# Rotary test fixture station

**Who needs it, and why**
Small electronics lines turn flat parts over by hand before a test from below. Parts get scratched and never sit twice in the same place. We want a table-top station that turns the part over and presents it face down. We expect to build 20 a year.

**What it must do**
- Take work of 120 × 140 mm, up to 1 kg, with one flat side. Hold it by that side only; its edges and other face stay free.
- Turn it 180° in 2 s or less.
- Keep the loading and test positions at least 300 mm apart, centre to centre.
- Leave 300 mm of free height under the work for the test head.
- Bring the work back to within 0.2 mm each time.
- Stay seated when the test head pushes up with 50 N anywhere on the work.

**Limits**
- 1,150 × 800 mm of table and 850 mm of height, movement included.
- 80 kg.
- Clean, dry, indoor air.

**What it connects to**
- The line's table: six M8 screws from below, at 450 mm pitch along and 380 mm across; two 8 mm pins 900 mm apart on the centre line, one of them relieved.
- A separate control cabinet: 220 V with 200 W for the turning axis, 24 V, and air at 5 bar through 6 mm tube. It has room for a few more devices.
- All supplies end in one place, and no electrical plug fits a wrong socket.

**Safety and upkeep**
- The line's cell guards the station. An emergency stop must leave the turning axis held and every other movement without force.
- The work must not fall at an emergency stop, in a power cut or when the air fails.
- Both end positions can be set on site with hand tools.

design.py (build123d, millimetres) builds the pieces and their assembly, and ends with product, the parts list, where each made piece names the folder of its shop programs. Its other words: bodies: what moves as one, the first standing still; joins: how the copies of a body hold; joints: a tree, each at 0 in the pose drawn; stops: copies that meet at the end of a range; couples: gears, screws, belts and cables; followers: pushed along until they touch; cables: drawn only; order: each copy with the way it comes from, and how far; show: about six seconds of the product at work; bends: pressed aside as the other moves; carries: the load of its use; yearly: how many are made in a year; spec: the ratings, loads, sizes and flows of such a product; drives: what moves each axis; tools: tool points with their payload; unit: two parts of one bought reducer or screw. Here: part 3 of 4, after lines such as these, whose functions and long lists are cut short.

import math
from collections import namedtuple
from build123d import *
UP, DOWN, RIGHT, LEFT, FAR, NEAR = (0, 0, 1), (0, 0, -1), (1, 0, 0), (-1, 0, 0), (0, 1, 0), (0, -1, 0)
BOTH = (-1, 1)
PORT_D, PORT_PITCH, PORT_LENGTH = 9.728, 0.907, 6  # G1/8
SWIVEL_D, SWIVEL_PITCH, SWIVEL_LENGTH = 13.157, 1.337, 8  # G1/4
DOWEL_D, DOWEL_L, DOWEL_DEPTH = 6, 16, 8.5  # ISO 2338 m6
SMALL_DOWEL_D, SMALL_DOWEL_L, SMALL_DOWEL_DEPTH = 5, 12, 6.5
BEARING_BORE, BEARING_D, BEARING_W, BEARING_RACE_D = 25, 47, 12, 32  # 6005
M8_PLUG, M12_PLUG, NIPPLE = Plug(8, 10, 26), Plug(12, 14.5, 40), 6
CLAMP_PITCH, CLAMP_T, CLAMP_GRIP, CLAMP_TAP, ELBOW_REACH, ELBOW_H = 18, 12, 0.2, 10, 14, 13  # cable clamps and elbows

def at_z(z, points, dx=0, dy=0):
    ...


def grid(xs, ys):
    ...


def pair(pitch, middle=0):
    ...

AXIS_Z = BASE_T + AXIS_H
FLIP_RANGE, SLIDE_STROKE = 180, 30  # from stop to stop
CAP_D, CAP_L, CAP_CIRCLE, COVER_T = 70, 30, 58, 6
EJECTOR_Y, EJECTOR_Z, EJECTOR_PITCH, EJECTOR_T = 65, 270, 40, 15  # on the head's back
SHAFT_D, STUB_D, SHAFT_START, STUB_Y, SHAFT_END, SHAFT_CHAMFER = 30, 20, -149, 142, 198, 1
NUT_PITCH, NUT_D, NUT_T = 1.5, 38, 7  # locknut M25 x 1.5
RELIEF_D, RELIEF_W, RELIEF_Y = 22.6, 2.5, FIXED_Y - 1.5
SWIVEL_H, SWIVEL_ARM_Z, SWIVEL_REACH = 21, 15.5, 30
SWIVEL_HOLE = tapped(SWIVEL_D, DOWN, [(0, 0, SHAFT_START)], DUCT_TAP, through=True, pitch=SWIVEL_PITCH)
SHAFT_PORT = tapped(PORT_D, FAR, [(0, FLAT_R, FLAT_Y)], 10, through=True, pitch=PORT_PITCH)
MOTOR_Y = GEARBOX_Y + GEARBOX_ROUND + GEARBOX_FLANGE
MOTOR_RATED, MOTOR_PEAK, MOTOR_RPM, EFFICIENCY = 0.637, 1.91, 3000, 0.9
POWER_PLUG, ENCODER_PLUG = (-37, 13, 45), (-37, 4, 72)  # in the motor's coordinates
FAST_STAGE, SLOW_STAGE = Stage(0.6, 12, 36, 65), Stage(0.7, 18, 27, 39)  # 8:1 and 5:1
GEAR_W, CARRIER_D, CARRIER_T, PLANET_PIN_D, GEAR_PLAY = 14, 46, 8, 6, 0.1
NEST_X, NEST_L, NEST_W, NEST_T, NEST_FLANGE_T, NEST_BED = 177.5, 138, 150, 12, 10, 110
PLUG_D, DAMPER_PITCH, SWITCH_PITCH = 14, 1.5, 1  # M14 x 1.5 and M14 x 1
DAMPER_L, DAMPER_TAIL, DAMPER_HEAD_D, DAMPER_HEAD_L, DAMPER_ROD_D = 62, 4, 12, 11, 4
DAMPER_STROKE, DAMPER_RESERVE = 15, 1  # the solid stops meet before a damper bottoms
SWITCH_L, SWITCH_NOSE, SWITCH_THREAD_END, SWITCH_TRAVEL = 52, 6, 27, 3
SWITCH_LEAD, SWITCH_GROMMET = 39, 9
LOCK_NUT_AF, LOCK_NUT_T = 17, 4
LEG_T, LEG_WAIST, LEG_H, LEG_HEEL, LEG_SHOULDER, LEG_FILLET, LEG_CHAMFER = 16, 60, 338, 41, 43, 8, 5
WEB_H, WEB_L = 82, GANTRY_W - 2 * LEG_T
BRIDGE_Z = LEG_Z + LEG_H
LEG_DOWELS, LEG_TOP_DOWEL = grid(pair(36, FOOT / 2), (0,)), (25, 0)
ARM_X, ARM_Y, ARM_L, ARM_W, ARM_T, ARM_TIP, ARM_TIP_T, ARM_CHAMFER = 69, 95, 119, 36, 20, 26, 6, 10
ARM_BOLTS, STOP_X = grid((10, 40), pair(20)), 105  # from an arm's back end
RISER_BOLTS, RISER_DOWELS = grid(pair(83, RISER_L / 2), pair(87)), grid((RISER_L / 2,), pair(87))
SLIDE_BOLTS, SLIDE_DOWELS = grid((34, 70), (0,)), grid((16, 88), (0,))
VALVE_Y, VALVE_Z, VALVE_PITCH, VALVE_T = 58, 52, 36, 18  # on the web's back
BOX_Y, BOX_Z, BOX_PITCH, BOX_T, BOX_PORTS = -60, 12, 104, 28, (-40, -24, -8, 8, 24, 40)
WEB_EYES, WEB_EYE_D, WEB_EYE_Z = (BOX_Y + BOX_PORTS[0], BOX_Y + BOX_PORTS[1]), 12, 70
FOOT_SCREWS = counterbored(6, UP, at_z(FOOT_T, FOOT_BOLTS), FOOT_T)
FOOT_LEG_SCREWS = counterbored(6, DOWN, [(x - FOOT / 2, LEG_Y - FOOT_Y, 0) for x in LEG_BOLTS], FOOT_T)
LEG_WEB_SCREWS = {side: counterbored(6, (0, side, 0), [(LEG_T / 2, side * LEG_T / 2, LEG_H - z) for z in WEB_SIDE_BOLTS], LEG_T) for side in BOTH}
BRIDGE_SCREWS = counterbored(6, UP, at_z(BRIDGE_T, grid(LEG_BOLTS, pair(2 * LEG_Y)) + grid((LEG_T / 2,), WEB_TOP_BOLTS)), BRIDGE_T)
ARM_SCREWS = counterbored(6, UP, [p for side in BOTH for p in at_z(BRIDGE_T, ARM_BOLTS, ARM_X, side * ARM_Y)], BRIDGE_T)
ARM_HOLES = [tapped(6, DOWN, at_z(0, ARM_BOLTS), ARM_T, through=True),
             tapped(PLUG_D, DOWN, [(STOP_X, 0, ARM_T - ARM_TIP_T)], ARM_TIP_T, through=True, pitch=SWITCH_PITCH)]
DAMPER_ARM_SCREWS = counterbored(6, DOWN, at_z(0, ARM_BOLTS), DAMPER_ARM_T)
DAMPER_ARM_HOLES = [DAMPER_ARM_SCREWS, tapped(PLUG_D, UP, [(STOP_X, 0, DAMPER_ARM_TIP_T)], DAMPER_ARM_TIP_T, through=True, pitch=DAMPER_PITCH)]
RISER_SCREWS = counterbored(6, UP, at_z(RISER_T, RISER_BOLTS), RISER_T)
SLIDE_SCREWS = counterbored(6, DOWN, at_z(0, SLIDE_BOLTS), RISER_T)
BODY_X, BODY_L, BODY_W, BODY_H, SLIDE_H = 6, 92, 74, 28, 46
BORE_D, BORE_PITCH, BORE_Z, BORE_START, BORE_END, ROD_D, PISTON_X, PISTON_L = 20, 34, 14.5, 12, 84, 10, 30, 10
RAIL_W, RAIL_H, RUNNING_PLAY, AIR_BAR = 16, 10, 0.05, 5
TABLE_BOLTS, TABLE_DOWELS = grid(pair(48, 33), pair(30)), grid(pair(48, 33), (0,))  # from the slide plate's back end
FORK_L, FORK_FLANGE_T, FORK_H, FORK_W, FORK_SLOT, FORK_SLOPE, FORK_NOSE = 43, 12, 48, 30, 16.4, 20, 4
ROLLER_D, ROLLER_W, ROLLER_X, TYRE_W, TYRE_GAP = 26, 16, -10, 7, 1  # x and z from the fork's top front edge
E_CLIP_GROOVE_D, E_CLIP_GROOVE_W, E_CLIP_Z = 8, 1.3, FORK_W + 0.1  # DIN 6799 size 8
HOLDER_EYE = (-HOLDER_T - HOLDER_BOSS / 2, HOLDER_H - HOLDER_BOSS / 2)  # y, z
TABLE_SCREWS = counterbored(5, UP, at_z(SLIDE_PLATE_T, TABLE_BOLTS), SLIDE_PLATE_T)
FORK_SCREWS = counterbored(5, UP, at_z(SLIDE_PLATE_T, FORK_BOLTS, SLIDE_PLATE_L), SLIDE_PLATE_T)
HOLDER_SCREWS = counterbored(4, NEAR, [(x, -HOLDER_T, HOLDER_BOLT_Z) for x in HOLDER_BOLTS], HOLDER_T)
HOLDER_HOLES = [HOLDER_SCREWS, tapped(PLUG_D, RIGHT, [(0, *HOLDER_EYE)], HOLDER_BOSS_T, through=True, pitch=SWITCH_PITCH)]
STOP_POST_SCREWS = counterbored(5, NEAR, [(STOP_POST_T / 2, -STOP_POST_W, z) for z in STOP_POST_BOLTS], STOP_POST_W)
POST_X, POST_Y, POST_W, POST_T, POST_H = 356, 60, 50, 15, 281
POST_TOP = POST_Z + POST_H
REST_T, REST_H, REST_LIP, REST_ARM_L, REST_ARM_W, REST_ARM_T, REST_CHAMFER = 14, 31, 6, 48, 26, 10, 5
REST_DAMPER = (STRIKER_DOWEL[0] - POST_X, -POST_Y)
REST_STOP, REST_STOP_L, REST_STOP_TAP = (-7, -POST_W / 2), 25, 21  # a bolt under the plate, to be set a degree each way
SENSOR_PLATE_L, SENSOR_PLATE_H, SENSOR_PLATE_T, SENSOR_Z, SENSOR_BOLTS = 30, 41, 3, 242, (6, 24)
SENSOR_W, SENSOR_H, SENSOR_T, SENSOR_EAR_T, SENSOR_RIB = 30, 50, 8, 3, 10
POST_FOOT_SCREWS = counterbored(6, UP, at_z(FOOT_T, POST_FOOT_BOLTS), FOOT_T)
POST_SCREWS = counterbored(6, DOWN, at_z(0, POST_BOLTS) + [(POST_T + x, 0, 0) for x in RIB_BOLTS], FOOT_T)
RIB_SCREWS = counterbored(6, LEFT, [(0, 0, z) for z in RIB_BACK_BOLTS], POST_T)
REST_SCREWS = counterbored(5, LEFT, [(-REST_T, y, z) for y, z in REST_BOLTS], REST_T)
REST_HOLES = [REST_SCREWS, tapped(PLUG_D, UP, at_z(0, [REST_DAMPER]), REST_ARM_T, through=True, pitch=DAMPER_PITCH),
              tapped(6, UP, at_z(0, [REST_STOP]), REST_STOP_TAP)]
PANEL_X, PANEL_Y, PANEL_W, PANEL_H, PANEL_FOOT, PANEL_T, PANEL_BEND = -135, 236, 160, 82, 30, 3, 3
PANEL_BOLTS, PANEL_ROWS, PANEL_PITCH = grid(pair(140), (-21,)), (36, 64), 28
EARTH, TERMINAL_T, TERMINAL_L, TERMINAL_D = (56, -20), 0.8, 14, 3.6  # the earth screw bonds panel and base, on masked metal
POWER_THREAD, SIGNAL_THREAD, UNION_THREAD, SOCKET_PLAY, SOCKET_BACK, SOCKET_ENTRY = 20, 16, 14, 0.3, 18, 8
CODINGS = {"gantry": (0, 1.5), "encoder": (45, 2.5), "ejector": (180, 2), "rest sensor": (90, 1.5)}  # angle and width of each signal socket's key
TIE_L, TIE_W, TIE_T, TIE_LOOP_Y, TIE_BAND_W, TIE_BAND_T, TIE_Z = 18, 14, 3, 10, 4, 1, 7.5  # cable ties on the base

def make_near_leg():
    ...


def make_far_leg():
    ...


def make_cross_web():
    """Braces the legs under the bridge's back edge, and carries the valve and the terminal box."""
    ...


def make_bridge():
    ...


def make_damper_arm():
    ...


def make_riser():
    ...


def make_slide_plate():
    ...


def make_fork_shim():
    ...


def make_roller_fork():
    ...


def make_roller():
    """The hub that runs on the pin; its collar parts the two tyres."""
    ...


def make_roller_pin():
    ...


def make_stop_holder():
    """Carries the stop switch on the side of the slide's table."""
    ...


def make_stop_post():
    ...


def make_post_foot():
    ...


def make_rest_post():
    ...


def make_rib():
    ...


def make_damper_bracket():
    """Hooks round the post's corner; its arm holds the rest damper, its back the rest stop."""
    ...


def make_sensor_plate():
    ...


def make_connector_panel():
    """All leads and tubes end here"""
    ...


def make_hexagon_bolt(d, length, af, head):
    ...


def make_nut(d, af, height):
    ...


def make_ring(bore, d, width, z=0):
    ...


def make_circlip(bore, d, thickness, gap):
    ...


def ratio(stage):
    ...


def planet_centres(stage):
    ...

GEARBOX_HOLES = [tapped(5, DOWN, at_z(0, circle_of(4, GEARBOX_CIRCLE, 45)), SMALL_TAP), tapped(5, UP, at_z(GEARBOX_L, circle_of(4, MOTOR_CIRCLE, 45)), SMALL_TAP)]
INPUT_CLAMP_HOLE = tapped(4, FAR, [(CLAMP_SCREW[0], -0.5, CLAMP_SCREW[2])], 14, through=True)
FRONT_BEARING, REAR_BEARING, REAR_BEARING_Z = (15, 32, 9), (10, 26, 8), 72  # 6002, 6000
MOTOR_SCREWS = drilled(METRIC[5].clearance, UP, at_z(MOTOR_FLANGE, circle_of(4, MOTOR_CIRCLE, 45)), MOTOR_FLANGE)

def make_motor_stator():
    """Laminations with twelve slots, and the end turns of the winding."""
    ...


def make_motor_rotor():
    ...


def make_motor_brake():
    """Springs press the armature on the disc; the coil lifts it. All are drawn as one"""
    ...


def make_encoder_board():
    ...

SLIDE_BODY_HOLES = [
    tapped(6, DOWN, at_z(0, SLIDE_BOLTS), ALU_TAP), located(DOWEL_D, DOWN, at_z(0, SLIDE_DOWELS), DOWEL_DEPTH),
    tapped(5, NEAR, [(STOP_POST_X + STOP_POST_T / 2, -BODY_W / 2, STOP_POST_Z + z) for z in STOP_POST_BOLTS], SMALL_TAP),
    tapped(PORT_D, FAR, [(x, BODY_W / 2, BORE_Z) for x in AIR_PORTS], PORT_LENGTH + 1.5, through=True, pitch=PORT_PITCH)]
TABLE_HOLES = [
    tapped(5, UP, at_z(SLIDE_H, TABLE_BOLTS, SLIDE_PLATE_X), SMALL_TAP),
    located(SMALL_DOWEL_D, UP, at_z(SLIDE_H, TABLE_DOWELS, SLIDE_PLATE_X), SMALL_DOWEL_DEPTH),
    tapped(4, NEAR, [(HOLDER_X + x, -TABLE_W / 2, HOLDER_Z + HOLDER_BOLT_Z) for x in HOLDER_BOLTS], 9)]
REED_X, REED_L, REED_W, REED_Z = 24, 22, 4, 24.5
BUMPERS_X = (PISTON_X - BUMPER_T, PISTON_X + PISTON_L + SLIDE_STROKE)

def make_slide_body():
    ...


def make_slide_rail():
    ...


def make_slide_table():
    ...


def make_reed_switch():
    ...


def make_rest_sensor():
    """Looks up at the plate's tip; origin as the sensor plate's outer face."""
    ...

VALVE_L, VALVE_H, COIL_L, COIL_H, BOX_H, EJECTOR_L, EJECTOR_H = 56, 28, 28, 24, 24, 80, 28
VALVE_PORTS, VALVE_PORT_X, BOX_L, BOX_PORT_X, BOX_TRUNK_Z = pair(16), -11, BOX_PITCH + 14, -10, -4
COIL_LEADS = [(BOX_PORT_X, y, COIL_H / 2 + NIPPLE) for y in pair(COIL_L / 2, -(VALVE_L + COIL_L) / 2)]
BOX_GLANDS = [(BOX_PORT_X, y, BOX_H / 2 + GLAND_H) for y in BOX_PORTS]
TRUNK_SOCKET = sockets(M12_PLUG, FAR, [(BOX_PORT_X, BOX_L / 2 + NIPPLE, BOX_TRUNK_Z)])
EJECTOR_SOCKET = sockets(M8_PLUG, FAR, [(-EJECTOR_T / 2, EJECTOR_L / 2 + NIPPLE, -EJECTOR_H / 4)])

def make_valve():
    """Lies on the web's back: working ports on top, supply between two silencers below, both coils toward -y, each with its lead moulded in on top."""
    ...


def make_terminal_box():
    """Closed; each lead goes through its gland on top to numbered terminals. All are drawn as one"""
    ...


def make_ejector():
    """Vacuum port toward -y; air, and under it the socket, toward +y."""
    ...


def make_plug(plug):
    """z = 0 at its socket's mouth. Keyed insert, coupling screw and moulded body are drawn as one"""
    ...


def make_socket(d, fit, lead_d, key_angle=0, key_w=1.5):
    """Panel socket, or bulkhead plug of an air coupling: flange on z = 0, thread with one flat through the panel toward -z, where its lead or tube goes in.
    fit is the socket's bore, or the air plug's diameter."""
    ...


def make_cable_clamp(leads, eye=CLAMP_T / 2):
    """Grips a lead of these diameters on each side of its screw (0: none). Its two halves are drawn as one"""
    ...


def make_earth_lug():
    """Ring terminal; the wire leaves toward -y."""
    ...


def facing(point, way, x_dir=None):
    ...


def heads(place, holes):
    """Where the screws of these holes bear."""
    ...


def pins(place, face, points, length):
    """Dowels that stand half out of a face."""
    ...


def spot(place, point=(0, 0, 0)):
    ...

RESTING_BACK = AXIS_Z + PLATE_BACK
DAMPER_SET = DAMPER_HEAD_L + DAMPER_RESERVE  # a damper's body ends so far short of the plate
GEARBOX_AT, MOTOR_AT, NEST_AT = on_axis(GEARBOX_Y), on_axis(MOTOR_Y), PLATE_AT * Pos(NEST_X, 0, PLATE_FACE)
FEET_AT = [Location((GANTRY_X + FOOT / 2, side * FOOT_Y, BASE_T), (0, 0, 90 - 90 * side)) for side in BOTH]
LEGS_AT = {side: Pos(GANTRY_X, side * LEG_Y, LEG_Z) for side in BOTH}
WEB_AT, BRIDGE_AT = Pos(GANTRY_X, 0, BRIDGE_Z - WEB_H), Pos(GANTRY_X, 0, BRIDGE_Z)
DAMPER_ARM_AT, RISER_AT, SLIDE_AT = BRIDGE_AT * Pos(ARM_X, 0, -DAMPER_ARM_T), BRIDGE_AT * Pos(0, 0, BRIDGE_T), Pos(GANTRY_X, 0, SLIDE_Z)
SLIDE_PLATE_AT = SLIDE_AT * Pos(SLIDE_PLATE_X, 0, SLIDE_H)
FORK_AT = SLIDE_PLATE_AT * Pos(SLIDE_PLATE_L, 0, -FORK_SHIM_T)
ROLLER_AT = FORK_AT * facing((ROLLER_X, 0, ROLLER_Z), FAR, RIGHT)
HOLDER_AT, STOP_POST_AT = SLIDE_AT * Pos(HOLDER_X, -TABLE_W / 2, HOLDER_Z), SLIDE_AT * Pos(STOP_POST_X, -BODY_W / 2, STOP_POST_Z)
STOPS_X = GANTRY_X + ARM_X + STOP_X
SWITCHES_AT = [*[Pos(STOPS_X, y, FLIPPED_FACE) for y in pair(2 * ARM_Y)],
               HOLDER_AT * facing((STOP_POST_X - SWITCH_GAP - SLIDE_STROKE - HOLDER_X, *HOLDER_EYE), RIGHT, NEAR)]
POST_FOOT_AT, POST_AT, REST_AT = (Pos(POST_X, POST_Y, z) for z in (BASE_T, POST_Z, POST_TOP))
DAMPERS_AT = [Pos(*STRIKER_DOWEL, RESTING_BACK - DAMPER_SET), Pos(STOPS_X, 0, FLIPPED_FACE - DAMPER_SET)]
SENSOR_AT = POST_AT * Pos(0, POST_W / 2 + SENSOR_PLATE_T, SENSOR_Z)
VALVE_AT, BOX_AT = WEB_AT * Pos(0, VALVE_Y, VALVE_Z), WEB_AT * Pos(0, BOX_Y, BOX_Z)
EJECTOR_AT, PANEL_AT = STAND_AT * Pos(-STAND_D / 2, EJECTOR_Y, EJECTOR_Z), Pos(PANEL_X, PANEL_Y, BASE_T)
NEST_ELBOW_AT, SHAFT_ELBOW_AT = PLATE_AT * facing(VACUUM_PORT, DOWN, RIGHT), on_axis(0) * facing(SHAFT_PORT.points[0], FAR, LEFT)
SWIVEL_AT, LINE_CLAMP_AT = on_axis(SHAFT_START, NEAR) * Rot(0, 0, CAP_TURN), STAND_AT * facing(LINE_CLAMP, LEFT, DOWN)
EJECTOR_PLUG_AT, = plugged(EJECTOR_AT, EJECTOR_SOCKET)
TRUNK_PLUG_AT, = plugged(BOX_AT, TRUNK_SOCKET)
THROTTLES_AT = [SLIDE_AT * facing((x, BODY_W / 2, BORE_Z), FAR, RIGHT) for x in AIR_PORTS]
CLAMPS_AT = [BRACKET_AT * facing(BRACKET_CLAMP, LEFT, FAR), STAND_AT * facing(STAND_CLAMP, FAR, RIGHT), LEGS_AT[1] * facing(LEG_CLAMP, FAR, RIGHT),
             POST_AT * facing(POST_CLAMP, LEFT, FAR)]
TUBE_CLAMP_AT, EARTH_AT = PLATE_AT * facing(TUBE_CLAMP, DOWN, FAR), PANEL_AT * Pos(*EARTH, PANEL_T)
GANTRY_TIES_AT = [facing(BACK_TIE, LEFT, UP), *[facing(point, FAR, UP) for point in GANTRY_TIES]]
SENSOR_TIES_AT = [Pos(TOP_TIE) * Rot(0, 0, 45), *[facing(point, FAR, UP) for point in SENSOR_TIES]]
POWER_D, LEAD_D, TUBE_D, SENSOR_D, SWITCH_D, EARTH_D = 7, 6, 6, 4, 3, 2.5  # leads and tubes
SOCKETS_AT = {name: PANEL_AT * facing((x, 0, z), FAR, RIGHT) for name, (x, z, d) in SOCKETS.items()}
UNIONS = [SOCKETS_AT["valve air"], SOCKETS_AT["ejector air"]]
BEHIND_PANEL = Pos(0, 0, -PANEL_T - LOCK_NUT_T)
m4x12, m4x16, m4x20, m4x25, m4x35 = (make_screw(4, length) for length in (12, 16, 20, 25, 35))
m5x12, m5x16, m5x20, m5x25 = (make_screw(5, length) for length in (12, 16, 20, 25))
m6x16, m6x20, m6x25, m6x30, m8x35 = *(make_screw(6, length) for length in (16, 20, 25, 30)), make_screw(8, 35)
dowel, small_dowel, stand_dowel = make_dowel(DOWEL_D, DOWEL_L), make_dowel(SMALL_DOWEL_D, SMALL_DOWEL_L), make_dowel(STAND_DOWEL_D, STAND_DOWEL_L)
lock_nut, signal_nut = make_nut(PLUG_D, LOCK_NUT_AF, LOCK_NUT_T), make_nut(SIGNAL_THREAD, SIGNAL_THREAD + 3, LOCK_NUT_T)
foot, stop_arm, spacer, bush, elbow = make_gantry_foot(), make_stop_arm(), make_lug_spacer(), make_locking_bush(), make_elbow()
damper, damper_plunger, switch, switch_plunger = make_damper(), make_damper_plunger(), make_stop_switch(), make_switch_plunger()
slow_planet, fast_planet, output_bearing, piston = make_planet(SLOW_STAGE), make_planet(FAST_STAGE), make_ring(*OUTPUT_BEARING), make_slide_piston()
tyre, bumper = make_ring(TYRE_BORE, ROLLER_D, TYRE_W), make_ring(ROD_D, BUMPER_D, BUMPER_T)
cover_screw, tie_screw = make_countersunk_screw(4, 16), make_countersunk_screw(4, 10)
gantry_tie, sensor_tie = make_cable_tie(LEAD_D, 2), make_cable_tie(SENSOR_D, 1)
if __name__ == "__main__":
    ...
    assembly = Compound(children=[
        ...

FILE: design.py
        MOTOR_AT * make_motor_stator(),  # Motor stator-1
        MOTOR_AT * make_motor_rotor(),  # Motor rotor-1
        MOTOR_AT * make_ring(*FRONT_BEARING),  # Motor front bearing-1
        MOTOR_AT * make_ring(*REAR_BEARING, REAR_BEARING_Z),  # Motor rear bearing-1
        MOTOR_AT * make_motor_brake(),  # Motor brake-1
        MOTOR_AT * make_encoder_board(),  # Motor encoder-1
        *[p * m5x16 for p in heads(MOTOR_AT, MOTOR_SCREWS)],  # Motor screw

        *[p * foot for p in FEET_AT],  # Gantry foot
        *[p * m6x20 for at in FEET_AT for p in heads(at, FOOT_SCREWS)],  # Foot screw
        LEGS_AT[-1] * make_near_leg(),  # Near leg-1
        LEGS_AT[1] * make_far_leg(),  # Far leg-1
        *[p * m6x20 for at in FEET_AT for p in heads(at, FOOT_LEG_SCREWS)],  # Leg screw
        *[p * dowel for side in BOTH for p in pins(LEGS_AT[side], UP, at_z(0, LEG_DOWELS) + at_z(LEG_H, [LEG_TOP_DOWEL]), DOWEL_L)],  # Leg dowel
        WEB_AT * make_cross_web(),  # Cross web-1
        *[p * m6x20 for side in BOTH for p in heads(LEGS_AT[side], LEG_WEB_SCREWS[side])],  # Web screw
        BRIDGE_AT * make_bridge(),  # Bridge-1
        *[p * m6x25 for p in heads(BRIDGE_AT, BRIDGE_SCREWS)],  # Bridge screw
        *[BRIDGE_AT * Pos(ARM_X, y, -ARM_T) * stop_arm for y in pair(2 * ARM_Y)],  # Stop arm
        *[p * m6x25 for p in heads(BRIDGE_AT, ARM_SCREWS)],  # Stop arm screw
        DAMPER_ARM_AT * make_damper_arm(),  # Damper arm-1
        *[p * m6x30 for p in heads(DAMPER_ARM_AT, DAMPER_ARM_SCREWS)],  # Damper arm screw
        *[p * switch for p in SWITCHES_AT],  # Stop switch
        *[p * switch_plunger for p in SWITCHES_AT],  # Switch plunger
        *[Pos(STOPS_X, y, BRIDGE_Z - ARM_TIP_T - LOCK_NUT_T) * lock_nut for y in pair(2 * ARM_Y)],  # Switch nut
        HOLDER_AT * facing((0, *HOLDER_EYE), RIGHT, FAR) * lock_nut,  # Switch nut-3
        *[p * damper for p in DAMPERS_AT],  # Damper
        DAMPERS_AT[0] * Pos(0, 0, DAMPER_SET) * damper_plunger,  # Damper plunger-1
        DAMPERS_AT[1] * Pos(0, 0, DAMPER_SET + DAMPER_STROKE) * damper_plunger,  # Damper plunger-2
        REST_AT * Pos(*REST_DAMPER, -REST_ARM_T - LOCK_NUT_T) * lock_nut,  # Damper nut-1
        DAMPER_ARM_AT * Pos(STOP_X, 0, -LOCK_NUT_T) * lock_nut,  # Damper nut-2

        RISER_AT * make_riser(),  # Riser-1
        *[p * dowel for p in pins(RISER_AT, UP, at_z(0, RISER_DOWELS), DOWEL_L)],  # Riser dowel
        *[p * m6x20 for p in heads(RISER_AT, RISER_SCREWS)],  # Riser screw
        SLIDE_AT * make_slide_body(),  # Slide body-1
        SLIDE_AT * make_slide_rail(),  # Slide rail-1
        SLIDE_AT * make_slide_table(),  # Slide table-1
        *[SLIDE_AT * Pos(PISTON_X, y, BORE_Z) * piston for y in pair(BORE_PITCH)],  # Slide piston
        *[SLIDE_AT * facing((x, y, BORE_Z), RIGHT) * bumper for x, y in grid(BUMPERS_X, pair(BORE_PITCH))],  # Slide bumper
        SLIDE_AT * Pos(REED_X, BODY_W / 2, REED_Z) * make_reed_switch(),  # Slide reed switch-1
        *[p * dowel for p in pins(SLIDE_AT, UP, at_z(0, SLIDE_DOWELS), DOWEL_L)],  # Slide dowel
        *[p * m6x20 for p in heads(RISER_AT, SLIDE_SCREWS)],  # Slide screw
        *[p * elbow for p in THROTTLES_AT],  # Throttle elbow
        SLIDE_PLATE_AT * make_slide_plate(),  # Slide plate-1

        *[p * small_dowel for p in pins(SLIDE_PLATE_AT, UP, at_z(0, TABLE_DOWELS), SMALL_DOWEL_L)],  # Table dowel
        *[p * m5x16 for p in heads(SLIDE_PLATE_AT, TABLE_SCREWS)],  # Table screw
        FORK_AT * Pos(-FORK_L, 0, 0) * make_fork_shim(),  # Fork shim-1
        FORK_AT * make_roller_fork(),  # Roller fork-1
        *[p * m5x16 for p in heads(SLIDE_PLATE_AT, FORK_SCREWS)],  # Fork screw
        ROLLER_AT * make_roller(),  # Roller-1
        *[ROLLER_AT * Pos(0, 0, z) * tyre for z in pair(TYRE_W + TYRE_GAP, -TYRE_W / 2)],  # Roller tyre
        ROLLER_AT * Pos(0, 0, -FORK_W / 2) * make_roller_pin(),  # Roller pin-1
        ROLLER_AT * Pos(0, 0, E_CLIP_Z - FORK_W / 2) * Rot(0, 0, 90) * make_circlip(E_CLIP_GROOVE_D, 16, 1, 6.5),  # Roller clip-1
        HOLDER_AT * make_stop_holder(),  # Stop holder-1
        *[p * m4x12 for p in heads(HOLDER_AT, HOLDER_SCREWS)],  # Holder screw
        STOP_POST_AT * make_stop_post(),  # Stop post-1
        *[p * m5x25 for p in heads(STOP_POST_AT, STOP_POST_SCREWS)],  # Stop post screw

        POST_FOOT_AT * make_post_foot(),  # Post foot-1
        *[p * m6x20 for p in heads(POST_FOOT_AT, POST_FOOT_SCREWS)],  # Post foot screw
        POST_AT * make_rest_post(),  # Rest post-1
        POST_AT * Pos(POST_T, 0, 0) * make_rib(),  # Rib-1
        *[p * m6x20 for p in heads(POST_FOOT_AT, POST_SCREWS)],  # Post screw
        *[p * m6x20 for p in heads(POST_AT, RIB_SCREWS)],  # Rib screw
        REST_AT * make_damper_bracket(),  # Damper bracket-1
        *[p * m5x20 for p in heads(REST_AT, REST_SCREWS)],  # Damper bracket screw
        REST_AT * Pos(*REST_STOP, RESTING_BACK - POST_TOP - 4) * make_hexagon_bolt(6, REST_STOP_L, 10, 4),  # Rest stop-1
        REST_AT * Pos(*REST_STOP, 0) * make_nut(6, 10, 3.2),  # Rest stop nut-1
        SENSOR_AT * facing((0, 0, 0), NEAR, RIGHT) * make_sensor_plate(),  # Sensor plate-1
        SENSOR_AT * make_rest_sensor(),  # Rest sensor-1
        *[SENSOR_AT * facing((POST_T / 2, SENSOR_EAR_T, z), FAR) * m4x16 for z in SENSOR_BOLTS],  # Sensor screw

        VALVE_AT * make_valve(),  # Valve-1
        *[VALVE_AT * facing((-VALVE_T, y, 0), LEFT) * m4x25 for y in pair(VALVE_PITCH)],  # Valve screw
        BOX_AT * make_terminal_box(),  # Terminal box-1
        *[BOX_AT * facing((-BOX_T, y, 0), LEFT) * m4x35 for y in pair(BOX_PITCH)],  # Box screw
        EJECTOR_AT * make_ejector(),  # Ejector-1
        *[EJECTOR_AT * facing((-EJECTOR_T, y, 0), LEFT) * m4x25 for y in pair(EJECTOR_PITCH)],  # Ejector screw
        EJECTOR_PLUG_AT * make_plug(M8_PLUG),  # Ejector plug-1
        TRUNK_PLUG_AT * make_plug(M12_PLUG),  # Trunk plug-1
        CLAMPS_AT[0] * make_cable_clamp((LEAD_D, POWER_D)),  # Motor lead clamp-1
        CLAMPS_AT[1] * make_cable_clamp((SENSOR_D, TUBE_D)),  # Ejector lead clamp-1
        CLAMPS_AT[2] * make_cable_clamp((LEAD_D, TUBE_D)),  # Gantry lead clamp-1
        CLAMPS_AT[3] * make_cable_clamp((0, SENSOR_D)),  # Sensor lead clamp-1
        *[p * Pos(0, 0, CLAMP_T) * m4x20 for p in CLAMPS_AT],  # Clamp screw
        LINE_CLAMP_AT * make_cable_clamp((TUBE_D, 0), EJECTOR_T / 2),  # Vacuum line clamp-1
        LINE_CLAMP_AT * Pos(0, 0, (EJECTOR_T + CLAMP_T) / 2) * m4x20,  # Clamp screw-5
        PANEL_AT * make_connector_panel(),  # Connector panel-1
        *[PANEL_AT * Pos(x, y, PANEL_T) * m5x12 for x, y in PANEL_BOLTS],  # Panel screw
        EARTH_AT * make_earth_lug(),  # Earth lug-1
        EARTH_AT * Pos(0, 0, TERMINAL_T) * m4x12,  # Earth screw-1
        *[p * gantry_tie for p in GANTRY_TIES_AT],  # Gantry lead tie
        *[p * sensor_tie for p in SENSOR_TIES_AT],  # Sensor lead tie
        *[p * Pos(0, 0, TIE_T) * tie_screw for p in GANTRY_TIES_AT + SENSOR_TIES_AT],  # Tie screw
        SOCKETS_AT["power"] * make_socket(POWER_THREAD, 13, POWER_D),  # Power socket-1
        SOCKETS_AT["power"] * BEHIND_PANEL * make_nut(POWER_THREAD, POWER_THREAD + 3, LOCK_NUT_T),  # Power socket nut-1
        SOCKETS_AT["gantry"] * make_socket(SIGNAL_THREAD, 9, LEAD_D, *CODINGS["gantry"]),  # Signal socket-1
        SOCKETS_AT["encoder"] * make_socket(SIGNAL_THREAD, 9, LEAD_D, *CODINGS["encoder"]),  # Encoder socket-1
        SOCKETS_AT["ejector"] * make_socket(SIGNAL_THREAD, 9, SENSOR_D, *CODINGS["ejector"]),  # Ejector socket-1
        SOCKETS_AT["rest sensor"] * make_socket(SIGNAL_THREAD, 9, SENSOR_D, *CODINGS["rest sensor"]),  # Sensor socket-1
        *[SOCKETS_AT[name] * BEHIND_PANEL * signal_nut for name in CODINGS],  # Signal socket nut
        UNIONS[0] * make_socket(UNION_THREAD, 8, TUBE_D),  # Slide air plug-1
        UNIONS[1] * make_socket(UNION_THREAD, 11, TUBE_D),  # Ejector air plug-1
        *[p * BEHIND_PANEL * lock_nut for p in UNIONS],  # Union nut
    ])


# ================================================================ product
def copies(name, count, first=1):
    return [f"{name}-{k}" for k in range(first, first + count)]


def made(folder, material, finish, **more):
    return {"folder": folder, "material": material, "finish": finish, **more}


def thread(male, d, pitch, start, end):
    return {"male": male, "d": d, "pitch": pitch, "from": start, "to": end}


def threads_of(groups):
    return [thread(False, h.d, h.pitch, p, tuple(Vector(p) - Vector(h.face) * h.depth)) for h in groups if h.kind == "tapped" for p in h.points]


def bought(name, material, finish, grams, **more):
    return {"bought": name, "material": material, "finish": finish, "grams": grams, **more}


def fine_nut(d, pitch, grams):
    return bought(f"thin lock nut M{d}x{pitch}", "steel", "zinc steel", grams, threads=[thread(False, d, pitch, (0, 0, 0), (0, 0, LOCK_NUT_T))])


def panel_thread(d, pitch):
    return [thread(True, d, pitch, (0, 0, 0), (0, 0, -SOCKET_BACK))]


def put(what, way, travel=40, **more):
    return {"put": [what] if isinstance(what, str) else what, "from": way, "travel": travel, **more}


def lead(d, finish, start, *legs, moving=("frame", 0)):
    """A cable or tube from start; each leg names the coordinates that change, and each corner is rounded to a little over three diameters.
    Its first points may ride on a moving body."""
    points, radius = [Vector(start)], 3.3 * d
    for leg in legs:
        points.append(Vector([leg.get(axis, last) for axis, last in zip("xyz", points[-1])]))
    ways = [(b - a).normalized() for a, b in zip(points, points[1:])]
    through = [(points[0], ways[0])]
    for corner, before, after in zip(points[1:], ways, ways[1:]):
        back = radius * math.tan(math.radians(before.get_angle(after)) / 2)
        through += [(corner - before * back, before), (corner + after * back, after)]
    through.append((points[-1], ways[-1]))
    through = [now for last, now in zip([None, *through], through) if last is None or (now[0] - last[0]).length > 1]
    return {"d": d, "finish": finish, "through": [[moving[0] if k < moving[1] else "frame", tuple(p), tuple(way)] for k, (p, way) in enumerate(through)]}


def to(point, axes, **more):
    """A leg that brings these coordinates to the point's."""
    return {**{axis: value for axis, value in zip("xyz", point) if axis in axes}, **more}


def to_panel(name):
    """From an upright run into the back of a socket."""
    return [to(spot(SOCKETS_AT[name], (0, 0, SOCKET_ENTRY - SOCKET_BACK)), axis) for axis in "zxy"]


def to_box(k, axes):
    return [to(LEAD_ENDS[k], axis) for axis in axes]


def to_gantry_socket(k, name, drop_y, rise_x, turn_y):
    """Round the far leg and through its clamp, then through the ties on the base's back and far edges, and up to the panel."""
    eye, (z, x, y) = LEG_EYES[k], to_panel(name)
    back, far = (spot(at, (pair(LEAD_D)[k], 0, TIE_T + LEAD_D / 2)) for at in GANTRY_TIES_AT[:2])
    return [to(eye, "y"), to(eye, "x", z=eye[2] + 43), dict(z=eye[2] - 35), to(back, "x", y=drop_y, z=60), to(back, "z"), to(far, "y"),
            dict(x=rise_x), z, dict(y=turn_y), x, y]


ALUMINIUM, STEEL = "aluminium 6061-T6", "mild steel S235"
CLEAR, BLACK, LILAC = "#c6c6be anodised", "blackened steel", "#c4baf2 anodised"
MOTOR = "AC servo motor, 60 frame, 97 long, 200 W 220 V 1.2 A 3000 rpm, 24 V brake, 17-bit absolute encoder"
GEARBOX = "planetary gearbox, 60 frame, two stages, 40:1, 5 arcmin"
SLIDE = "pneumatic slide table, twin cylinder bore 20, stroke 30, with end bumpers for 0.16 J and reed switch 24 V"
SWIVEL = "rotary push-in elbow G1/4 on a ball bearing, tube 6, for vacuum"
DAMPER = "hydraulic shock absorber M14x1.5, stroke 16, spring return"
SWITCH = "stop bolt with plunger switch M14x1, 24 V 20 mA, spring return"
GEARBOX_PARTS = ["Gearbox housing-1", "Gearbox output-1", "Gearbox carrier-1", "Gearbox input-1", *copies("Slow planet", 3), *copies("Fast planet", 3),
                 *copies("Gearbox output bearing", 2), "Gearbox input bearing-1"]
MOTOR_PARTS = [f"Motor {part}-1" for part in ("case", "stator", "rotor", "front bearing", "rear bearing", "brake", "encoder")]
SLIDE_PARTS = ["Slide body-1", "Slide rail-1", "Slide table-1", *copies("Slide piston", 2), *copies("Slide bumper", 4), "Slide reed switch-1"]
# Cap screws are of class 12.9; those on the flip plate, the slide and the drive go in with medium threadlocker
SCREWS = {"M4x12": ("Nest", "Holder", "Input clamp", "Earth"), "M4x16": ("Sensor",), "M4x20": ("Clamp",), "M4x25": ("Ejector", "Valve", "Tube clamp"),
          "M4x35": ("Cap", "Box"), "M5x12": ("Striker", "Panel"), "M5x16": ("Motor", "Table", "Fork"), "M5x20": ("Gearbox", "Damper bracket"), "M5x25": ("Stop post",),
          "M6x16": ("Bracket",), "M6x20": ("Foot", "Leg", "Web", "Riser", "Slide", "Post foot", "Post", "Rib"), "M6x25": ("Bridge", "Stop arm"),
          "M6x30": ("Damper arm",), "M8x35": ("Stand",)}
DOWELS = {"5x12": ("Nest", "Table"), "6x16": ("Base", "Striker", "Bracket", "Leg", "Riser", "Slide"), "8x20": ("Stand",)}
PLANETS = [(f"{name.lower()} planet {k}", f"{name} planet-{k}", stage, carrier_body, spot(GEARBOX_AT, (x, y, stage.z + GEAR_W / 2)))
           for name, stage, carrier_body in (("Slow", SLOW_STAGE, "flip"), ("Fast", FAST_STAGE, "gearbox carrier"))
           for k, (x, y) in enumerate(planet_centres(stage), 1)]
GEARING = ratio(FAST_STAGE) * ratio(SLOW_STAGE)
SLIDE_NEWTONS_A_BAR = 2 * math.pi * BORE_D ** 2 / 4 / 10
ELBOW_THREAD = [thread(True, PORT_D, PORT_PITCH, (0, 0, 0), (0, 0, -PORT_LENGTH))]

# Supplies come from the control cabinet, which is left out, and end at the connector panel, where no two sockets take the same plug
#   220 V, 1.2 A (3.6 A peak), servo drive behind a 6 A breaker: power socket (9 A), 4 x 0.5 mm2, motor; the drive limits the axis to 35 N m, and to 15 N m near its stops
#   Earth, the power socket's leading pin: one core to the motor's case, and a wire of 1.5 mm2 to the earth screw on panel and base
#   24 V, 0.3 A, the drive's brake output: two more cores of the power lead, brake
#   5 V, 0.1 A, the drive's encoder input: encoder socket, shielded lead, encoder
#   24 V, 0.3 A, controller behind a 2 A fuse: signal socket, 8-core trunk, terminal box with one lead a gland; from it the three stop switches and the
#       reed switch to four inputs (they only signal, and carry no motor current), and the valve's two coils, a lead each, from two outputs behind the safety relay
#   24 V, 30 mA, the same fuse: sensor socket, rest sensor to one input
#   24 V, 0.1 A, the same fuse: ejector socket, the ejector's shut-off and blow-off valves from two outputs, its vacuum switch to one input
#   Air, 5 bar, filter-regulator, pressure switch, check valve and a receiver of 10 l, which feeds two lines:
#       through a dump and soft-start valve behind the safety relay: plug DN 5, the slide's valve
#       from ahead of the dump valve: plug DN 7.2, ejector
#   A battery supply of 1 kVA carries the drive, the controller and the safety relay through a power cut
#   The plate turns only while the reed switch reports the slide back and the vacuum switch that the work is held; the slide runs out only while both gantry stops are met
#   The stop button and the guard switch of the line's cell halt the axis, drop the brake, take the drive's torque off, cut both coils and dump the slide's air:
#       its valve centres and vents both sides, so the slide stays where it is, without force, and can be pushed by hand
#   The ejector sucks while its valves are dead, so it holds the work through a stop or a power cut; if the air fails, the receiver feeds it for 20 s.
#       If air or mains fails, the controller draws the slide back and turns the plate back, which takes 4 s
#       When the air fails, it shuts the dump valve once the slide is back, or after 1 s, so that a torn slide tube can't empty the receiver
CORD, ORANGE, GREY, TUBE = "black rubber", "orange plastic", "dark grey plastic", "#3f78b4 plastic"
SWITCH_LEADS = [spot(at, (-SWITCH_GROMMET, 0, -SWITCH_LEAD)) for at in SWITCHES_AT]
BRACKET_EYES, STAND_EYES, LEG_EYES, POST_EYES = ([spot(at, (x, 0, CLAMP_T / 2)) for x in pair(CLAMP_PITCH)] for at in CLAMPS_AT)
NEST_TUBE, SHAFT_TUBE, *THROTTLE_TUBES = (spot(at, (-ELBOW_REACH, 0, ELBOW_H)) for at in (NEST_ELBOW_AT, SHAFT_ELBOW_AT, *THROTTLES_AT))
SWIVEL_TUBE, CAP_EXIT = (spot(SWIVEL_AT, (-reach, 0, SWIVEL_ARM_Z)) for reach in (SWIVEL_REACH, CAP_D / 2 + 5))
EJECTOR_VACUUM, EJECTOR_AIR = (spot(EJECTOR_AT, (-EJECTOR_T / 2, side * (EJECTOR_L / 2 + NIPPLE), z)) for side, z in ((-1, 0), (1, EJECTOR_H / 4)))
VALVE_OUTLETS = [spot(VALVE_AT, (VALVE_PORT_X, y, VALVE_H / 2 + NIPPLE)) for y in VALVE_PORTS]
VALVE_INLET, TRUNK = spot(VALVE_AT, (VALVE_PORT_X, 0, -VALVE_H / 2 - NIPPLE)), spot(TRUNK_PLUG_AT, (0, 0, M12_PLUG.length))
LEAD_ENDS = [spot(BOX_AT, point) for point in BOX_GLANDS] + [spot(VALVE_AT, point) for point in COIL_LEADS]
EJECTOR_LEAD = spot(EJECTOR_PLUG_AT, (0, 0, M8_PLUG.length))
SENSOR_LEAD = spot(SENSOR_AT, (SENSOR_PLATE_L - SENSOR_T - SENSOR_RIB, SENSOR_W / 2 + 1, sum(SENSOR_BOLTS) / 2))
TOP_EYE, EDGE_EYE = (spot(at, (0, 0, TIE_T + SENSOR_D / 2)) for at in SENSOR_TIES_AT[:2])
SENSOR_END, EYE_Z = to_panel("rest sensor"), BRIDGE_Z - WEB_H + WEB_EYE_Z
EARTH_PIN, EARTH_END = spot(SOCKETS_AT["power"], (0, 7, -SOCKET_BACK)), spot(EARTH_AT, (0, -TERMINAL_L, TERMINAL_D / 2))
CABLES = [
    *[lead(d, finish, spot(MOTOR_AT, plug), dict(y=MOTOR_Y - 35), to(eye, "x", y=MOTOR_Y - 75), to(eye, "y"), *to_panel(name))
      for d, finish, plug, eye, name in ((POWER_D, ORANGE, POWER_PLUG, BRACKET_EYES[1], "power"), (LEAD_D, GREY, ENCODER_PLUG, BRACKET_EYES[0], "encoder"))],
    lead(TUBE_D, TUBE, EJECTOR_AIR, dict(y=162), dict(z=250), to(STAND_EYES[1], "xy", z=200), dict(z=140), dict(y=160, z=110), *to_panel("ejector air")),
    lead(SENSOR_D, CORD, EJECTOR_LEAD, to(STAND_EYES[0], "y"), dict(z=230), to(STAND_EYES[0], "x", z=190), *to_panel("ejector")),
    # Neither vacuum tube moves against its ends: one turns with plate and shaft, the other stands with the swivel's elbow
    lead(TUBE_D, TUBE, NEST_TUBE, dict(x=47), to(SHAFT_TUBE, "yz", x=25), to(SHAFT_TUBE, "x"), moving=("flip", math.inf)),
    lead(TUBE_D, TUBE, SWIVEL_TUBE, to(CAP_EXIT, "xz"), to(EJECTOR_VACUUM, "x", y=-147, z=323), to(EJECTOR_VACUUM, "z", y=-100), to(EJECTOR_VACUUM, "y")),
    lead(SWITCH_D, CORD, SWITCH_LEADS[0], dict(x=-475), dict(x=-505, y=WEB_EYES[0], z=EYE_Z), *to_box(0, "xz")),
    lead(SWITCH_D, CORD, SWITCH_LEADS[1], dict(x=-495), dict(y=-30), dict(y=-60, z=EYE_Z), dict(y=WEB_EYES[1]), *to_box(1, "xz")),
    # The loop behind the gantry is the slack for the slide's stroke
    lead(SWITCH_D, CORD, SWITCH_LEADS[2], dict(y=-28), dict(x=-534, y=-18, z=453), dict(x=-558, y=22, z=420), dict(z=368), dict(y=-54),
         to(LEAD_ENDS[2], "xy", z=360), *to_box(2, "z"), moving=("lock slide", 2)),
    lead(SWITCH_D, CORD, spot(SLIDE_AT, (REED_X, (BODY_W - REED_W) / 2, REED_Z)), *to_box(3, "x"), dict(z=406), dict(y=-12), to(LEAD_ENDS[3], "y", z=374), *to_box(3, "z")),
    lead(SWITCH_D, CORD, LEAD_ENDS[7], dict(z=402), dict(y=-9), to(LEAD_ENDS[4], "y", z=374), *to_box(4, "z")),
    lead(SWITCH_D, CORD, LEAD_ENDS[6], dict(z=398), dict(y=-7), to(LEAD_ENDS[5], "y", z=376), *to_box(5, "z")),
    lead(TUBE_D, TUBE, THROTTLE_TUBES[0], to(VALVE_OUTLETS[0], "x"), to(VALVE_OUTLETS[0], "z")),
    lead(TUBE_D, TUBE, THROTTLE_TUBES[1], dict(x=-476), to(VALVE_OUTLETS[1], "y", x=-500), to(VALVE_OUTLETS[1], "x"), to(VALVE_OUTLETS[1], "z")),
    lead(LEAD_D, CORD, TRUNK, dict(y=52), dict(y=85, z=288), *to_gantry_socket(0, "gantry", 188, -254, 198)),
    lead(TUBE_D, TUBE, VALVE_INLET, dict(z=303), *to_gantry_socket(1, "valve air", 198, -262, 190)),
    lead(SENSOR_D, CORD, SENSOR_LEAD, dict(x=340), dict(z=250), to(POST_EYES[1], "xy", z=190), to(TOP_EYE, "z"), dict(x=168, y=257), to(EDGE_EYE, "yz", x=130),
         dict(x=-46), SENSOR_END[0], dict(y=204), *SENSOR_END[1:]),
    lead(EARTH_D, "green and yellow plastic", EARTH_PIN, dict(y=EARTH_END[1] - 9), dict(z=62), to(EARTH_END, "x", z=42), to(EARTH_END, "z"), to(EARTH_END, "y")),
]

product = {
    "name": "Rotary test fixture station",
    "yearly": 20,
    "pieces": {
        "Base": made("base", ALUMINIUM, CLEAR),
        "Stand": made("stand", STEEL, BLACK),
        "Shaft": made("shaft", "steel C45", "steel", threads=[thread(True, BEARING_BORE, NUT_PITCH, (0, 0, SHAFT_START), (0, 0, RELIEF_Y)),
                                                              *threads_of([SWIVEL_HOLE, SHAFT_PORT])]),
        "Lug spacer": made("lug_spacer", ALUMINIUM, "black anodised"),
        "End cap": made("end_cap", ALUMINIUM, "aluminium"),
        "Bearing cover": made("bearing_cover", ALUMINIUM, "aluminium"),
        "Drive bracket": made("drive_bracket", STEEL, BLACK),
        "Flip plate": made("flip_plate", ALUMINIUM, "#aea394 anodised"),
        "Striker": made("striker", "steel C45", "nickel"),
        "Nest": made("nest", ALUMINIUM, "#8b8b7a anodised"),
        "Gantry foot": made("gantry_foot", ALUMINIUM, CLEAR),
        "Near leg": made("near_leg", ALUMINIUM, CLEAR),
        "Far leg": made("far_leg", ALUMINIUM, CLEAR),
        "Cross web": made("cross_web", ALUMINIUM, CLEAR),
        "Bridge": made("bridge", ALUMINIUM, "#6cf5a6 anodised"),
        "Stop arm": made("stop_arm", ALUMINIUM, LILAC, threads=threads_of(ARM_HOLES)),
        "Damper arm": made("damper_arm", ALUMINIUM, CLEAR, threads=threads_of(DAMPER_ARM_HOLES)),
        "Riser": made("riser", ALUMINIUM, CLEAR),
        "Slide plate": made("slide_plate", ALUMINIUM, CLEAR),
        "Fork shim": made("fork_shim", "stainless steel 304", "stainless steel"),
        "Roller fork": made("roller_fork", ALUMINIUM, CLEAR),
        "Roller": made("roller", "phosphor bronze", "#9a8a2a bronze"),
        "Roller pin": made("roller_pin", "stainless steel 303", "stainless steel"),
        "Stop holder": made("stop_holder", STEEL, BLACK, threads=threads_of(HOLDER_HOLES)),
        "Stop post": made("stop_post", STEEL, BLACK),
        "Post foot": made("post_foot", ALUMINIUM, CLEAR),
        "Rest post": made("rest_post", ALUMINIUM, CLEAR),
        "Rib": made("rib", ALUMINIUM, CLEAR),
        "Damper bracket": made("damper_bracket", ALUMINIUM, "#cdd0ee anodised", threads=threads_of(REST_HOLES)),
        "Sensor plate": made("sensor_plate", "aluminium 5052-H32", CLEAR),
        "Connector panel": made("connector_panel", "aluminium 5052-H32", CLEAR),

        "Motor case": bought(MOTOR, "aluminium", "#dfe8fa paint", 380),
        "Motor stator": bought(MOTOR, "steel", "copper", 400),
        "Motor rotor": bought(MOTOR, "steel", "steel", 230),
        "Motor front bearing": bought(MOTOR, "steel", "steel", 30),
        "Motor rear bearing": bought(MOTOR, "steel", "steel", 19),
        "Motor brake": bought(MOTOR, "steel", BLACK, 300),
        "Motor encoder": bought(MOTOR, "FR4", "green plastic", 5),
        "Gearbox housing": bought(GEARBOX, "steel", "#a6a400 paint", 760, threads=threads_of(GEARBOX_HOLES)),
        "Gearbox output": bought(GEARBOX, "steel", "steel", 235),
        "Gearbox carrier": bought(GEARBOX, "steel", "steel", 130),
        "Gearbox input": bought(GEARBOX, "steel", "steel", 90, threads=threads_of([INPUT_CLAMP_HOLE])),
        "Slow planet": bought(GEARBOX, "steel", BLACK, 27),
        "Fast planet": bought(GEARBOX, "steel", BLACK, 36),
        "Gearbox output bearing": bought(GEARBOX, "steel", "steel", 39),
        "Gearbox input bearing": bought(GEARBOX, "steel", "steel", 36),
        "Coupling": bought("backlash-free flexible coupling with steel clamp hubs 56 x 44, keyed bores 20 and 16, 60 N m rated, 120 N m peak", "steel", "#b40a0a paint", 680),
        "Locking bush": bought("keyless locking bush 30 x 55, self-centring clamp, 500 N m", "steel", "zinc steel", 370),
        "Bearing inner ring": {"bought": "BEARING 6005"},
        "Bearing outer ring": {"bought": "BEARING 6005"},
        "Bearing shim": bought("bearing shim ring 40 x 47 x 0.5", "steel", "steel", 2),
        "Locknut": bought("self-locking bearing locknut M25x1.5", "steel", "steel", 28, threads=[thread(False, BEARING_BORE, NUT_PITCH, (0, 0, 0), (0, 0, NUT_T))]),
        "Bore circlip": bought("circlip DIN 472 47x1.75", "spring steel", BLACK, 7, flexible=True),
        "Shaft circlip": bought("circlip DIN 471 25x1.2", "spring steel", BLACK, 2, flexible=True),
        "Roller clip": {"bought": "DIN6799 8"},
        "Shaft key": bought("parallel key DIN 6885 A 6x6x20", "steel", "steel", 5),
        "Gearbox key": bought("parallel key DIN 6885 A 5x5x25", "steel", "steel", 5),
        "Nest seal": bought("O-ring 152x2 NBR 70", "rubber NBR", "black rubber", 2),
        "Roller tyre": bought("polyurethane ring 18 x 26 x 7, 80 Shore A", "rubber PU", "#9a8a2a rubber", 2),
        "Swivel stud": bought(SWIVEL, "brass", "nickel", 22, threads=[thread(True, SWIVEL_D, SWIVEL_PITCH, (0, 0, 0), (0, 0, -SWIVEL_LENGTH))]),
        "Swivel elbow": bought(SWIVEL, "brass", "nickel", 28),
        "Slide body": bought(SLIDE, "aluminium", "#85867a anodised", 400, threads=threads_of(SLIDE_BODY_HOLES)),
        "Slide rail": bought(SLIDE, "steel", "steel", 105),
        "Slide table": bought(SLIDE, "aluminium", "#04302f anodised", 280, threads=threads_of(TABLE_HOLES)),
        "Slide piston": bought(SLIDE, "stainless steel", "stainless steel", 48),
        "Slide bumper": bought(SLIDE, "rubber PU", "black rubber", 0.3),
        "Slide reed switch": bought(SLIDE, "PBT", "black plastic", 2),
        "Damper": bought(DAMPER, "steel", "#06406e paint", 55, threads=[thread(True, PLUG_D, DAMPER_PITCH, (0, 0, 0), (0, 0, DAMPER_TAIL - DAMPER_L))]),
        "Damper plunger": bought(DAMPER, "steel", "#06406e paint", 10),
        "Stop switch": bought(SWITCH, "brass", "#9a7c0a brass", 50, threads=[thread(True, PLUG_D, SWITCH_PITCH, (0, 0, -SWITCH_NOSE), (0, 0, -SWITCH_THREAD_END))]),
        "Switch plunger": bought(SWITCH, "brass", "brass", 2),
        "Switch nut": {**fine_nut(PLUG_D, SWITCH_PITCH, 3), "material": "brass", "finish": "#9a7c0a brass"},
        "Damper nut": fine_nut(PLUG_D, DAMPER_PITCH, 3),
        "Rest stop": {"bought": f"ISO4017 M6x{REST_STOP_L}"},
        "Rest stop nut": {"bought": "ISO4035 M6"},
        "Rest sensor": bought("photoelectric sensor, convergent, 2 to 15 mm, 24 V 30 mA PNP", "PBT", "#c3c6e4 plastic", 30),
        "Vacuum elbow": bought("push-in elbow G1/8, tube 6", "brass", "nickel", 12, threads=ELBOW_THREAD),
        "Throttle elbow": bought("meter-out throttle elbow G1/8, tube 6", "brass", "nickel", 16, threads=ELBOW_THREAD),
        "Valve": bought("5/3 solenoid valve, exhaust centre, two coils 24 V 1 W with moulded leads, with silencers, tube 6", "aluminium", "aluminium", 140),
        "Ejector": bought("vacuum ejector 60 l/min, normally on, with 24 V 1 W shut-off and blow-off valves, check valve and vacuum switch, tube 6",
                          "PBT", "dark grey plastic", 70, threads=threads_of([EJECTOR_SOCKET])),
        "Terminal box": bought("closed terminal box 118 x 28 x 24, spring terminals, six glands M8 for leads of 3, M12 socket, 24 V 2 A", "PBT", "black plastic", 90,
                               threads=threads_of([TRUNK_SOCKET])),
        **{name: bought(f"straight keyed plug M{plug.thread}, {poles} poles, 30 V 2 A", "PA6", "black plastic", grams,
                        threads=[thread(True, plug.thread, 1, (0, 0, 0), (0, 0, 1 - NIPPLE))])
           for name, plug, poles, grams in (("Ejector plug", M8_PLUG, 5, 4), ("Trunk plug", M12_PLUG, 8, 12))},
        **{f"{use} lead tie": bought("screwed cable tie mount with its tie", "PA6", "black plastic", 1) for use in ("Gantry", "Sensor")},
        **{f"{use} clamp": bought(f"split cable clamp for {sizes} mm", "PP", "black plastic", 3)
           for use, sizes in (("Motor lead", "6 and 7"), ("Ejector lead", "4 and 6"), ("Gantry lead", "6 and 6"), ("Sensor lead", "4"), ("Tube", "6"), ("Vacuum line", "6"))},
        "Earth lug": bought("serrated ring terminal M4, 1.5 mm2", "copper", "nickel", 1),
        "Power socket": bought("panel connector M17, 7 pins with leading earth, sealed back, 630 V 9 A", "brass", "nickel", 35, threads=panel_thread(POWER_THREAD, 1.5)),
        **{f"{use} socket": bought(f"panel socket M12, {kind}", "brass", "nickel", 18, threads=panel_thread(SIGNAL_THREAD, 1.5))
           for use, kind in (("Signal", "A-coded, 8 poles, 30 V 2 A"), ("Encoder", "X-coded, 8 poles, shielded, 50 V 0.5 A"),
                             ("Ejector", "B-coded, 5 poles, 60 V 4 A"), ("Sensor", "A-coded, 4 poles, 60 V 4 A"))},
        **{f"{use} air plug": bought(f"bulkhead quick-coupling plug DN {dn}, push-in for tube 6", "brass", "nickel", grams, threads=panel_thread(UNION_THREAD, 1))
           for use, dn, grams in (("Slide", 5, 22), ("Ejector", 7.2, 28))},
        "Power socket nut": fine_nut(POWER_THREAD, 1.5, 5),
        "Signal socket nut": fine_nut(SIGNAL_THREAD, 1.5, 4),
        "Union nut": fine_nut(UNION_THREAD, 1, 3),
        "Cover screw": {"bought": "ISO10642 M4x16"},
        "Tie screw": {"bought": "ISO10642 M4x10"},
        **{f"{use} screw": {"bought": f"ISO4762 {size}", "finish": "zinc steel"} for size, uses in SCREWS.items() for use in uses},
        **{f"{use} dowel": {"bought": f"ISO2338 {size}"} for size, uses in DOWELS.items() for use in uses},
    },
    "bodies": {
        "frame": ["Base-1"],
        "flip": ["Flip plate-1", "Shaft-1", *copies("Locking bush", 2), *copies("Bearing inner ring", 3), "Locknut-1", "Shaft circlip-1",
                 "Striker-1", "Striker dowel-1", *copies("Striker screw", 4), "Nest-1", "Nest seal-1", *copies("Nest dowel", 2), *copies("Nest screw", 8),
                 *copies("Lug spacer", 2), "Swivel stud-1", *copies("Vacuum elbow", 2), "Tube clamp-1", "Tube clamp screw-1",
                 "Coupling-1", "Shaft key-1", "Gearbox key-1", "Gearbox output-1"],
        "gearbox carrier": ["Gearbox carrier-1"],
        "motor rotor": ["Motor rotor-1", "Gearbox input-1", "Input clamp screw-1"],
        **{name: [copy] for name, copy, *_ in PLANETS},
        "lock slide": ["Slide table-1", *copies("Slide piston", 2), "Slide plate-1", *copies("Table dowel", 2), *copies("Table screw", 4),
                       "Fork shim-1", "Roller fork-1", *copies("Fork screw", 4), "Roller pin-1", "Roller clip-1", "Stop holder-1", *copies("Holder screw", 2),
                       "Stop switch-3", "Switch nut-3"],
        "roller": ["Roller-1", *copies("Roller tyre", 2)],
        "rest damper": ["Damper plunger-1"],
        "gantry damper": ["Damper plunger-2"],
        "near switch": ["Switch plunger-1"],
        "far switch": ["Switch plunger-2"],
        "slide switch": ["Switch plunger-3"],
    },
    "joins": [  # the bearings' inner rings are a k6 fit, held endways by locknut and circlip
        *[[dowel, "Base-1", "press"] for dowel in copies("Stand dowel", 2) + copies("Base dowel", 6)],
        *[[dowel, "Drive bracket-1", "press"] for dowel in copies("Bracket dowel", 2)],
        *[[dowel, "Flip plate-1", "press"] for dowel in ["Striker dowel-1", *copies("Nest dowel", 2)]],
        *[[dowel, leg, "press"] for leg, first in (("Near leg-1", 1), ("Far leg-1", 4)) for dowel in copies("Leg dowel", 3, first)],
        *[[tyre, "Roller-1", "press"] for tyre in copies("Roller tyre", 2)],
        *[[dowel, "Riser-1", "press"] for dowel in copies("Riser dowel", 2) + copies("Slide dowel", 2)],
        *[[dowel, "Slide plate-1", "press"] for dowel in copies("Table dowel", 2)],
        *[[ring, "Shaft-1", "press"] for ring in copies("Bearing inner ring", 3)],
        *[[bush, gripped, "clamp"] for bush in copies("Locking bush", 2) for gripped in ("Shaft-1", "Flip plate-1")],
        ["Coupling-1", "Shaft-1", "clamp"], ["Coupling-1", "Gearbox output-1", "clamp"], ["Gearbox input-1", "Motor rotor-1", "clamp"],
        ["Bore circlip-1", "Stand-1", "snap"], ["Shaft circlip-1", "Shaft-1", "snap"], ["Roller clip-1", "Roller pin-1", "snap"],
    ],

    "joints": [
        {"name": "flip", "type": "hinge", "on": "frame", "moves": "flip", "at": [0, 0, AXIS_Z], "axis": NEAR, "range": [0, FLIP_RANGE]},
        {"name": "lock slide", "type": "slide", "on": "frame", "moves": "lock slide", "at": spot(SLIDE_AT, (BODY_X + BODY_L / 2, 0, BODY_H + RAIL_H / 2)),
         "axis": RIGHT, "range": [0, SLIDE_STROKE]},
        {"name": "gearbox carrier", "type": "hinge", "on": "frame", "moves": "gearbox carrier", "at": spot(GEARBOX_AT, (0, 0, FAST_STAGE.z)), "axis": NEAR},
        {"name": "motor rotor", "type": "hinge", "on": "frame", "moves": "motor rotor", "at": spot(MOTOR_AT), "axis": NEAR},
        *[{"name": name, "type": "hinge", "on": carrier_body, "moves": name, "at": at, "axis": NEAR} for name, copy, stage, carrier_body, at in PLANETS],
        {"name": "roller", "type": "hinge", "on": "lock slide", "moves": "roller", "at": spot(ROLLER_AT), "axis": FAR},
        {"name": "rest damper", "type": "slide", "on": "frame", "moves": "rest damper", "at": spot(DAMPERS_AT[0]), "axis": UP, "range": [-DAMPER_RESERVE, DAMPER_STROKE]},
        {"name": "gantry damper", "type": "slide", "on": "frame", "moves": "gantry damper", "at": spot(DAMPERS_AT[1]), "axis": UP, "range": [-DAMPER_STROKE - DAMPER_RESERVE, 0]},
        *[{"name": name, "type": "slide", "on": body, "moves": name, "at": spot(at), "axis": way, "range": [-SWITCH_TRAVEL - 0.5, 0]}
          for name, body, at, way in zip(("near switch", "far switch", "slide switch"), ("frame", "frame", "lock slide"), SWITCHES_AT, (UP, UP, RIGHT))],
    ],
    "stops": [
        {"joint": "flip", "at": 0, "between": ["Flip plate-1", "Rest stop-1"]},
        {"joint": "flip", "at": FLIP_RANGE, "between": ["Flip plate-1", "Stop switch-1"]},
        {"joint": "lock slide", "at": 0, "between": ["Slide piston-1", "Slide bumper-1"]},
        {"joint": "lock slide", "at": SLIDE_STROKE, "between": ["Slide piston-1", "Slide bumper-3"]},
    ],
    "bends": [[tyre, "Striker-1"] for tyre in copies("Roller tyre", 2)],
    "couples": [
        {"follows": "gearbox carrier", "drive": "flip", "ratio": ratio(SLOW_STAGE), "between": ["Gearbox carrier-1", "Gearbox output-1"], "unit": True},
        {"follows": "motor rotor", "drive": "gearbox carrier", "ratio": ratio(FAST_STAGE), "between": ["Gearbox input-1", "Gearbox carrier-1"], "unit": True},
        *[{"follows": name, "drive": carrier_body, "ratio": -2 - stage.sun / stage.planet, "unit": True,
           "between": [copy, "Gearbox output-1" if stage is SLOW_STAGE else "Gearbox carrier-1"]} for name, copy, stage, carrier_body, at in PLANETS],
    ],
    "followers": [  # the return springs inside dampers and switches aren't drawn
        {"joint": "rest damper", "between": ["Damper plunger-1", "Striker-1"], "toward": 1},
        {"joint": "gantry damper", "between": ["Damper plunger-2", "Flip plate-1"], "toward": 1},
        {"joint": "near switch", "between": ["Switch plunger-1", "Flip plate-1"], "toward": 1},
        {"joint": "far switch", "between": ["Switch plunger-2", "Flip plate-1"], "toward": 1},
        {"joint": "slide switch", "between": ["Switch plunger-3", "Stop post-1"], "toward": 1},
    ],
    "drives": [
        {"joint": "flip", "by": ["Motor stator-1", "Motor rotor-1"], "rated": round(MOTOR_RATED * GEARING * EFFICIENCY, 1),
         "peak": round(MOTOR_PEAK * GEARING * EFFICIENCY, 1), "speed": MOTOR_RPM * 6 / GEARING, "brake": True},
        {"joint": "lock slide", "by": ["Slide body-1", "Slide table-1"], "rated": round(AIR_BAR * SLIDE_NEWTONS_A_BAR),
         "peak": round((AIR_BAR + 1) * SLIDE_NEWTONS_A_BAR), "speed": 300},
    ],
    "tools": [{"on": "Nest-1", "at": spot(NEST_AT, (0, 0, NEST_T)), "payload_kg": 1}],
    "cables": CABLES,
    "order": [
        put("Base-1", UP),
        put(copies("Stand dowel", 2) + copies("Base dowel", 6), UP),
        put("Stand-1", UP),
        put(copies("Stand screw", 6), UP),
        put("Ejector-1", LEFT), put(copies("Ejector screw", 2), LEFT),
        {"group": "post", "steps": [
            put("Post foot-1", UP), put("Rest post-1", UP), put("Rib-1", UP), put(copies("Post screw", 4), DOWN), put(copies("Rib screw", 2), LEFT),
            put("Damper bracket-1", LEFT), put(copies("Damper bracket screw", 4), LEFT),
            {"group": "rest stop", "steps": [put("Rest stop-1", UP), put("Rest stop nut-1", DOWN)]}, put("@rest stop", UP),
            put(["Damper-1", "Damper plunger-1"], UP, 80), put("Damper nut-1", DOWN, 60),
            put("Sensor plate-1", FAR), put("Rest sensor-1", FAR), put(copies("Sensor screw", 2), FAR)]},
        put("@post", UP), put(copies("Post foot screw", 4), UP),  # with a long straight key, down beside the rib
        {"group": "plate", "steps": [
            put("Flip plate-1", UP), put(["Striker dowel-1", *copies("Nest dowel", 2)], UP), put("Striker-1", DOWN), put(copies("Striker screw", 4), UP),
            put("Nest seal-1", UP), put("Nest-1", UP), put(copies("Nest screw", 8), UP),
            put("Vacuum elbow-1", DOWN), put("Tube clamp-1", DOWN), put("Tube clamp screw-1", DOWN), put("Locking bush-1", FAR), put("Locking bush-2", NEAR)]},
        put("Lug spacer-1", FAR), put("Lug spacer-2", NEAR),  # pushed home in the ears, they leave the plate 6 of room
        put("@plate", UP, 100),
        put("Shaft-1", FAR, 320), put("Bore circlip-1", NEAR, 50),
        put(["Bearing inner ring-1", "Bearing outer ring-1"], NEAR, 50), put(["Bearing inner ring-2", "Bearing outer ring-2"], NEAR, 50), put("Locknut-1", NEAR),
        put(["Bearing inner ring-3", "Bearing outer ring-3"], FAR, 90), put("Shaft circlip-1", FAR, 70),  # each bearing is pressed on with the shaft's other end backed
        put("Bearing shim-1", NEAR), put(["Swivel stud-1", "Swivel elbow-1"], NEAR), put("End cap-1", NEAR), put(copies("Cap screw", 4), NEAR, 50),
        put("Bearing cover-1", FAR, 70), put(copies("Cover screw", 4), FAR), put("Shaft key-1", RIGHT, 20),
        put("Vacuum elbow-2", DOWN, 20),  # before it goes in, the shaft is turned until its port points to the plate's back, and the bushes are locked
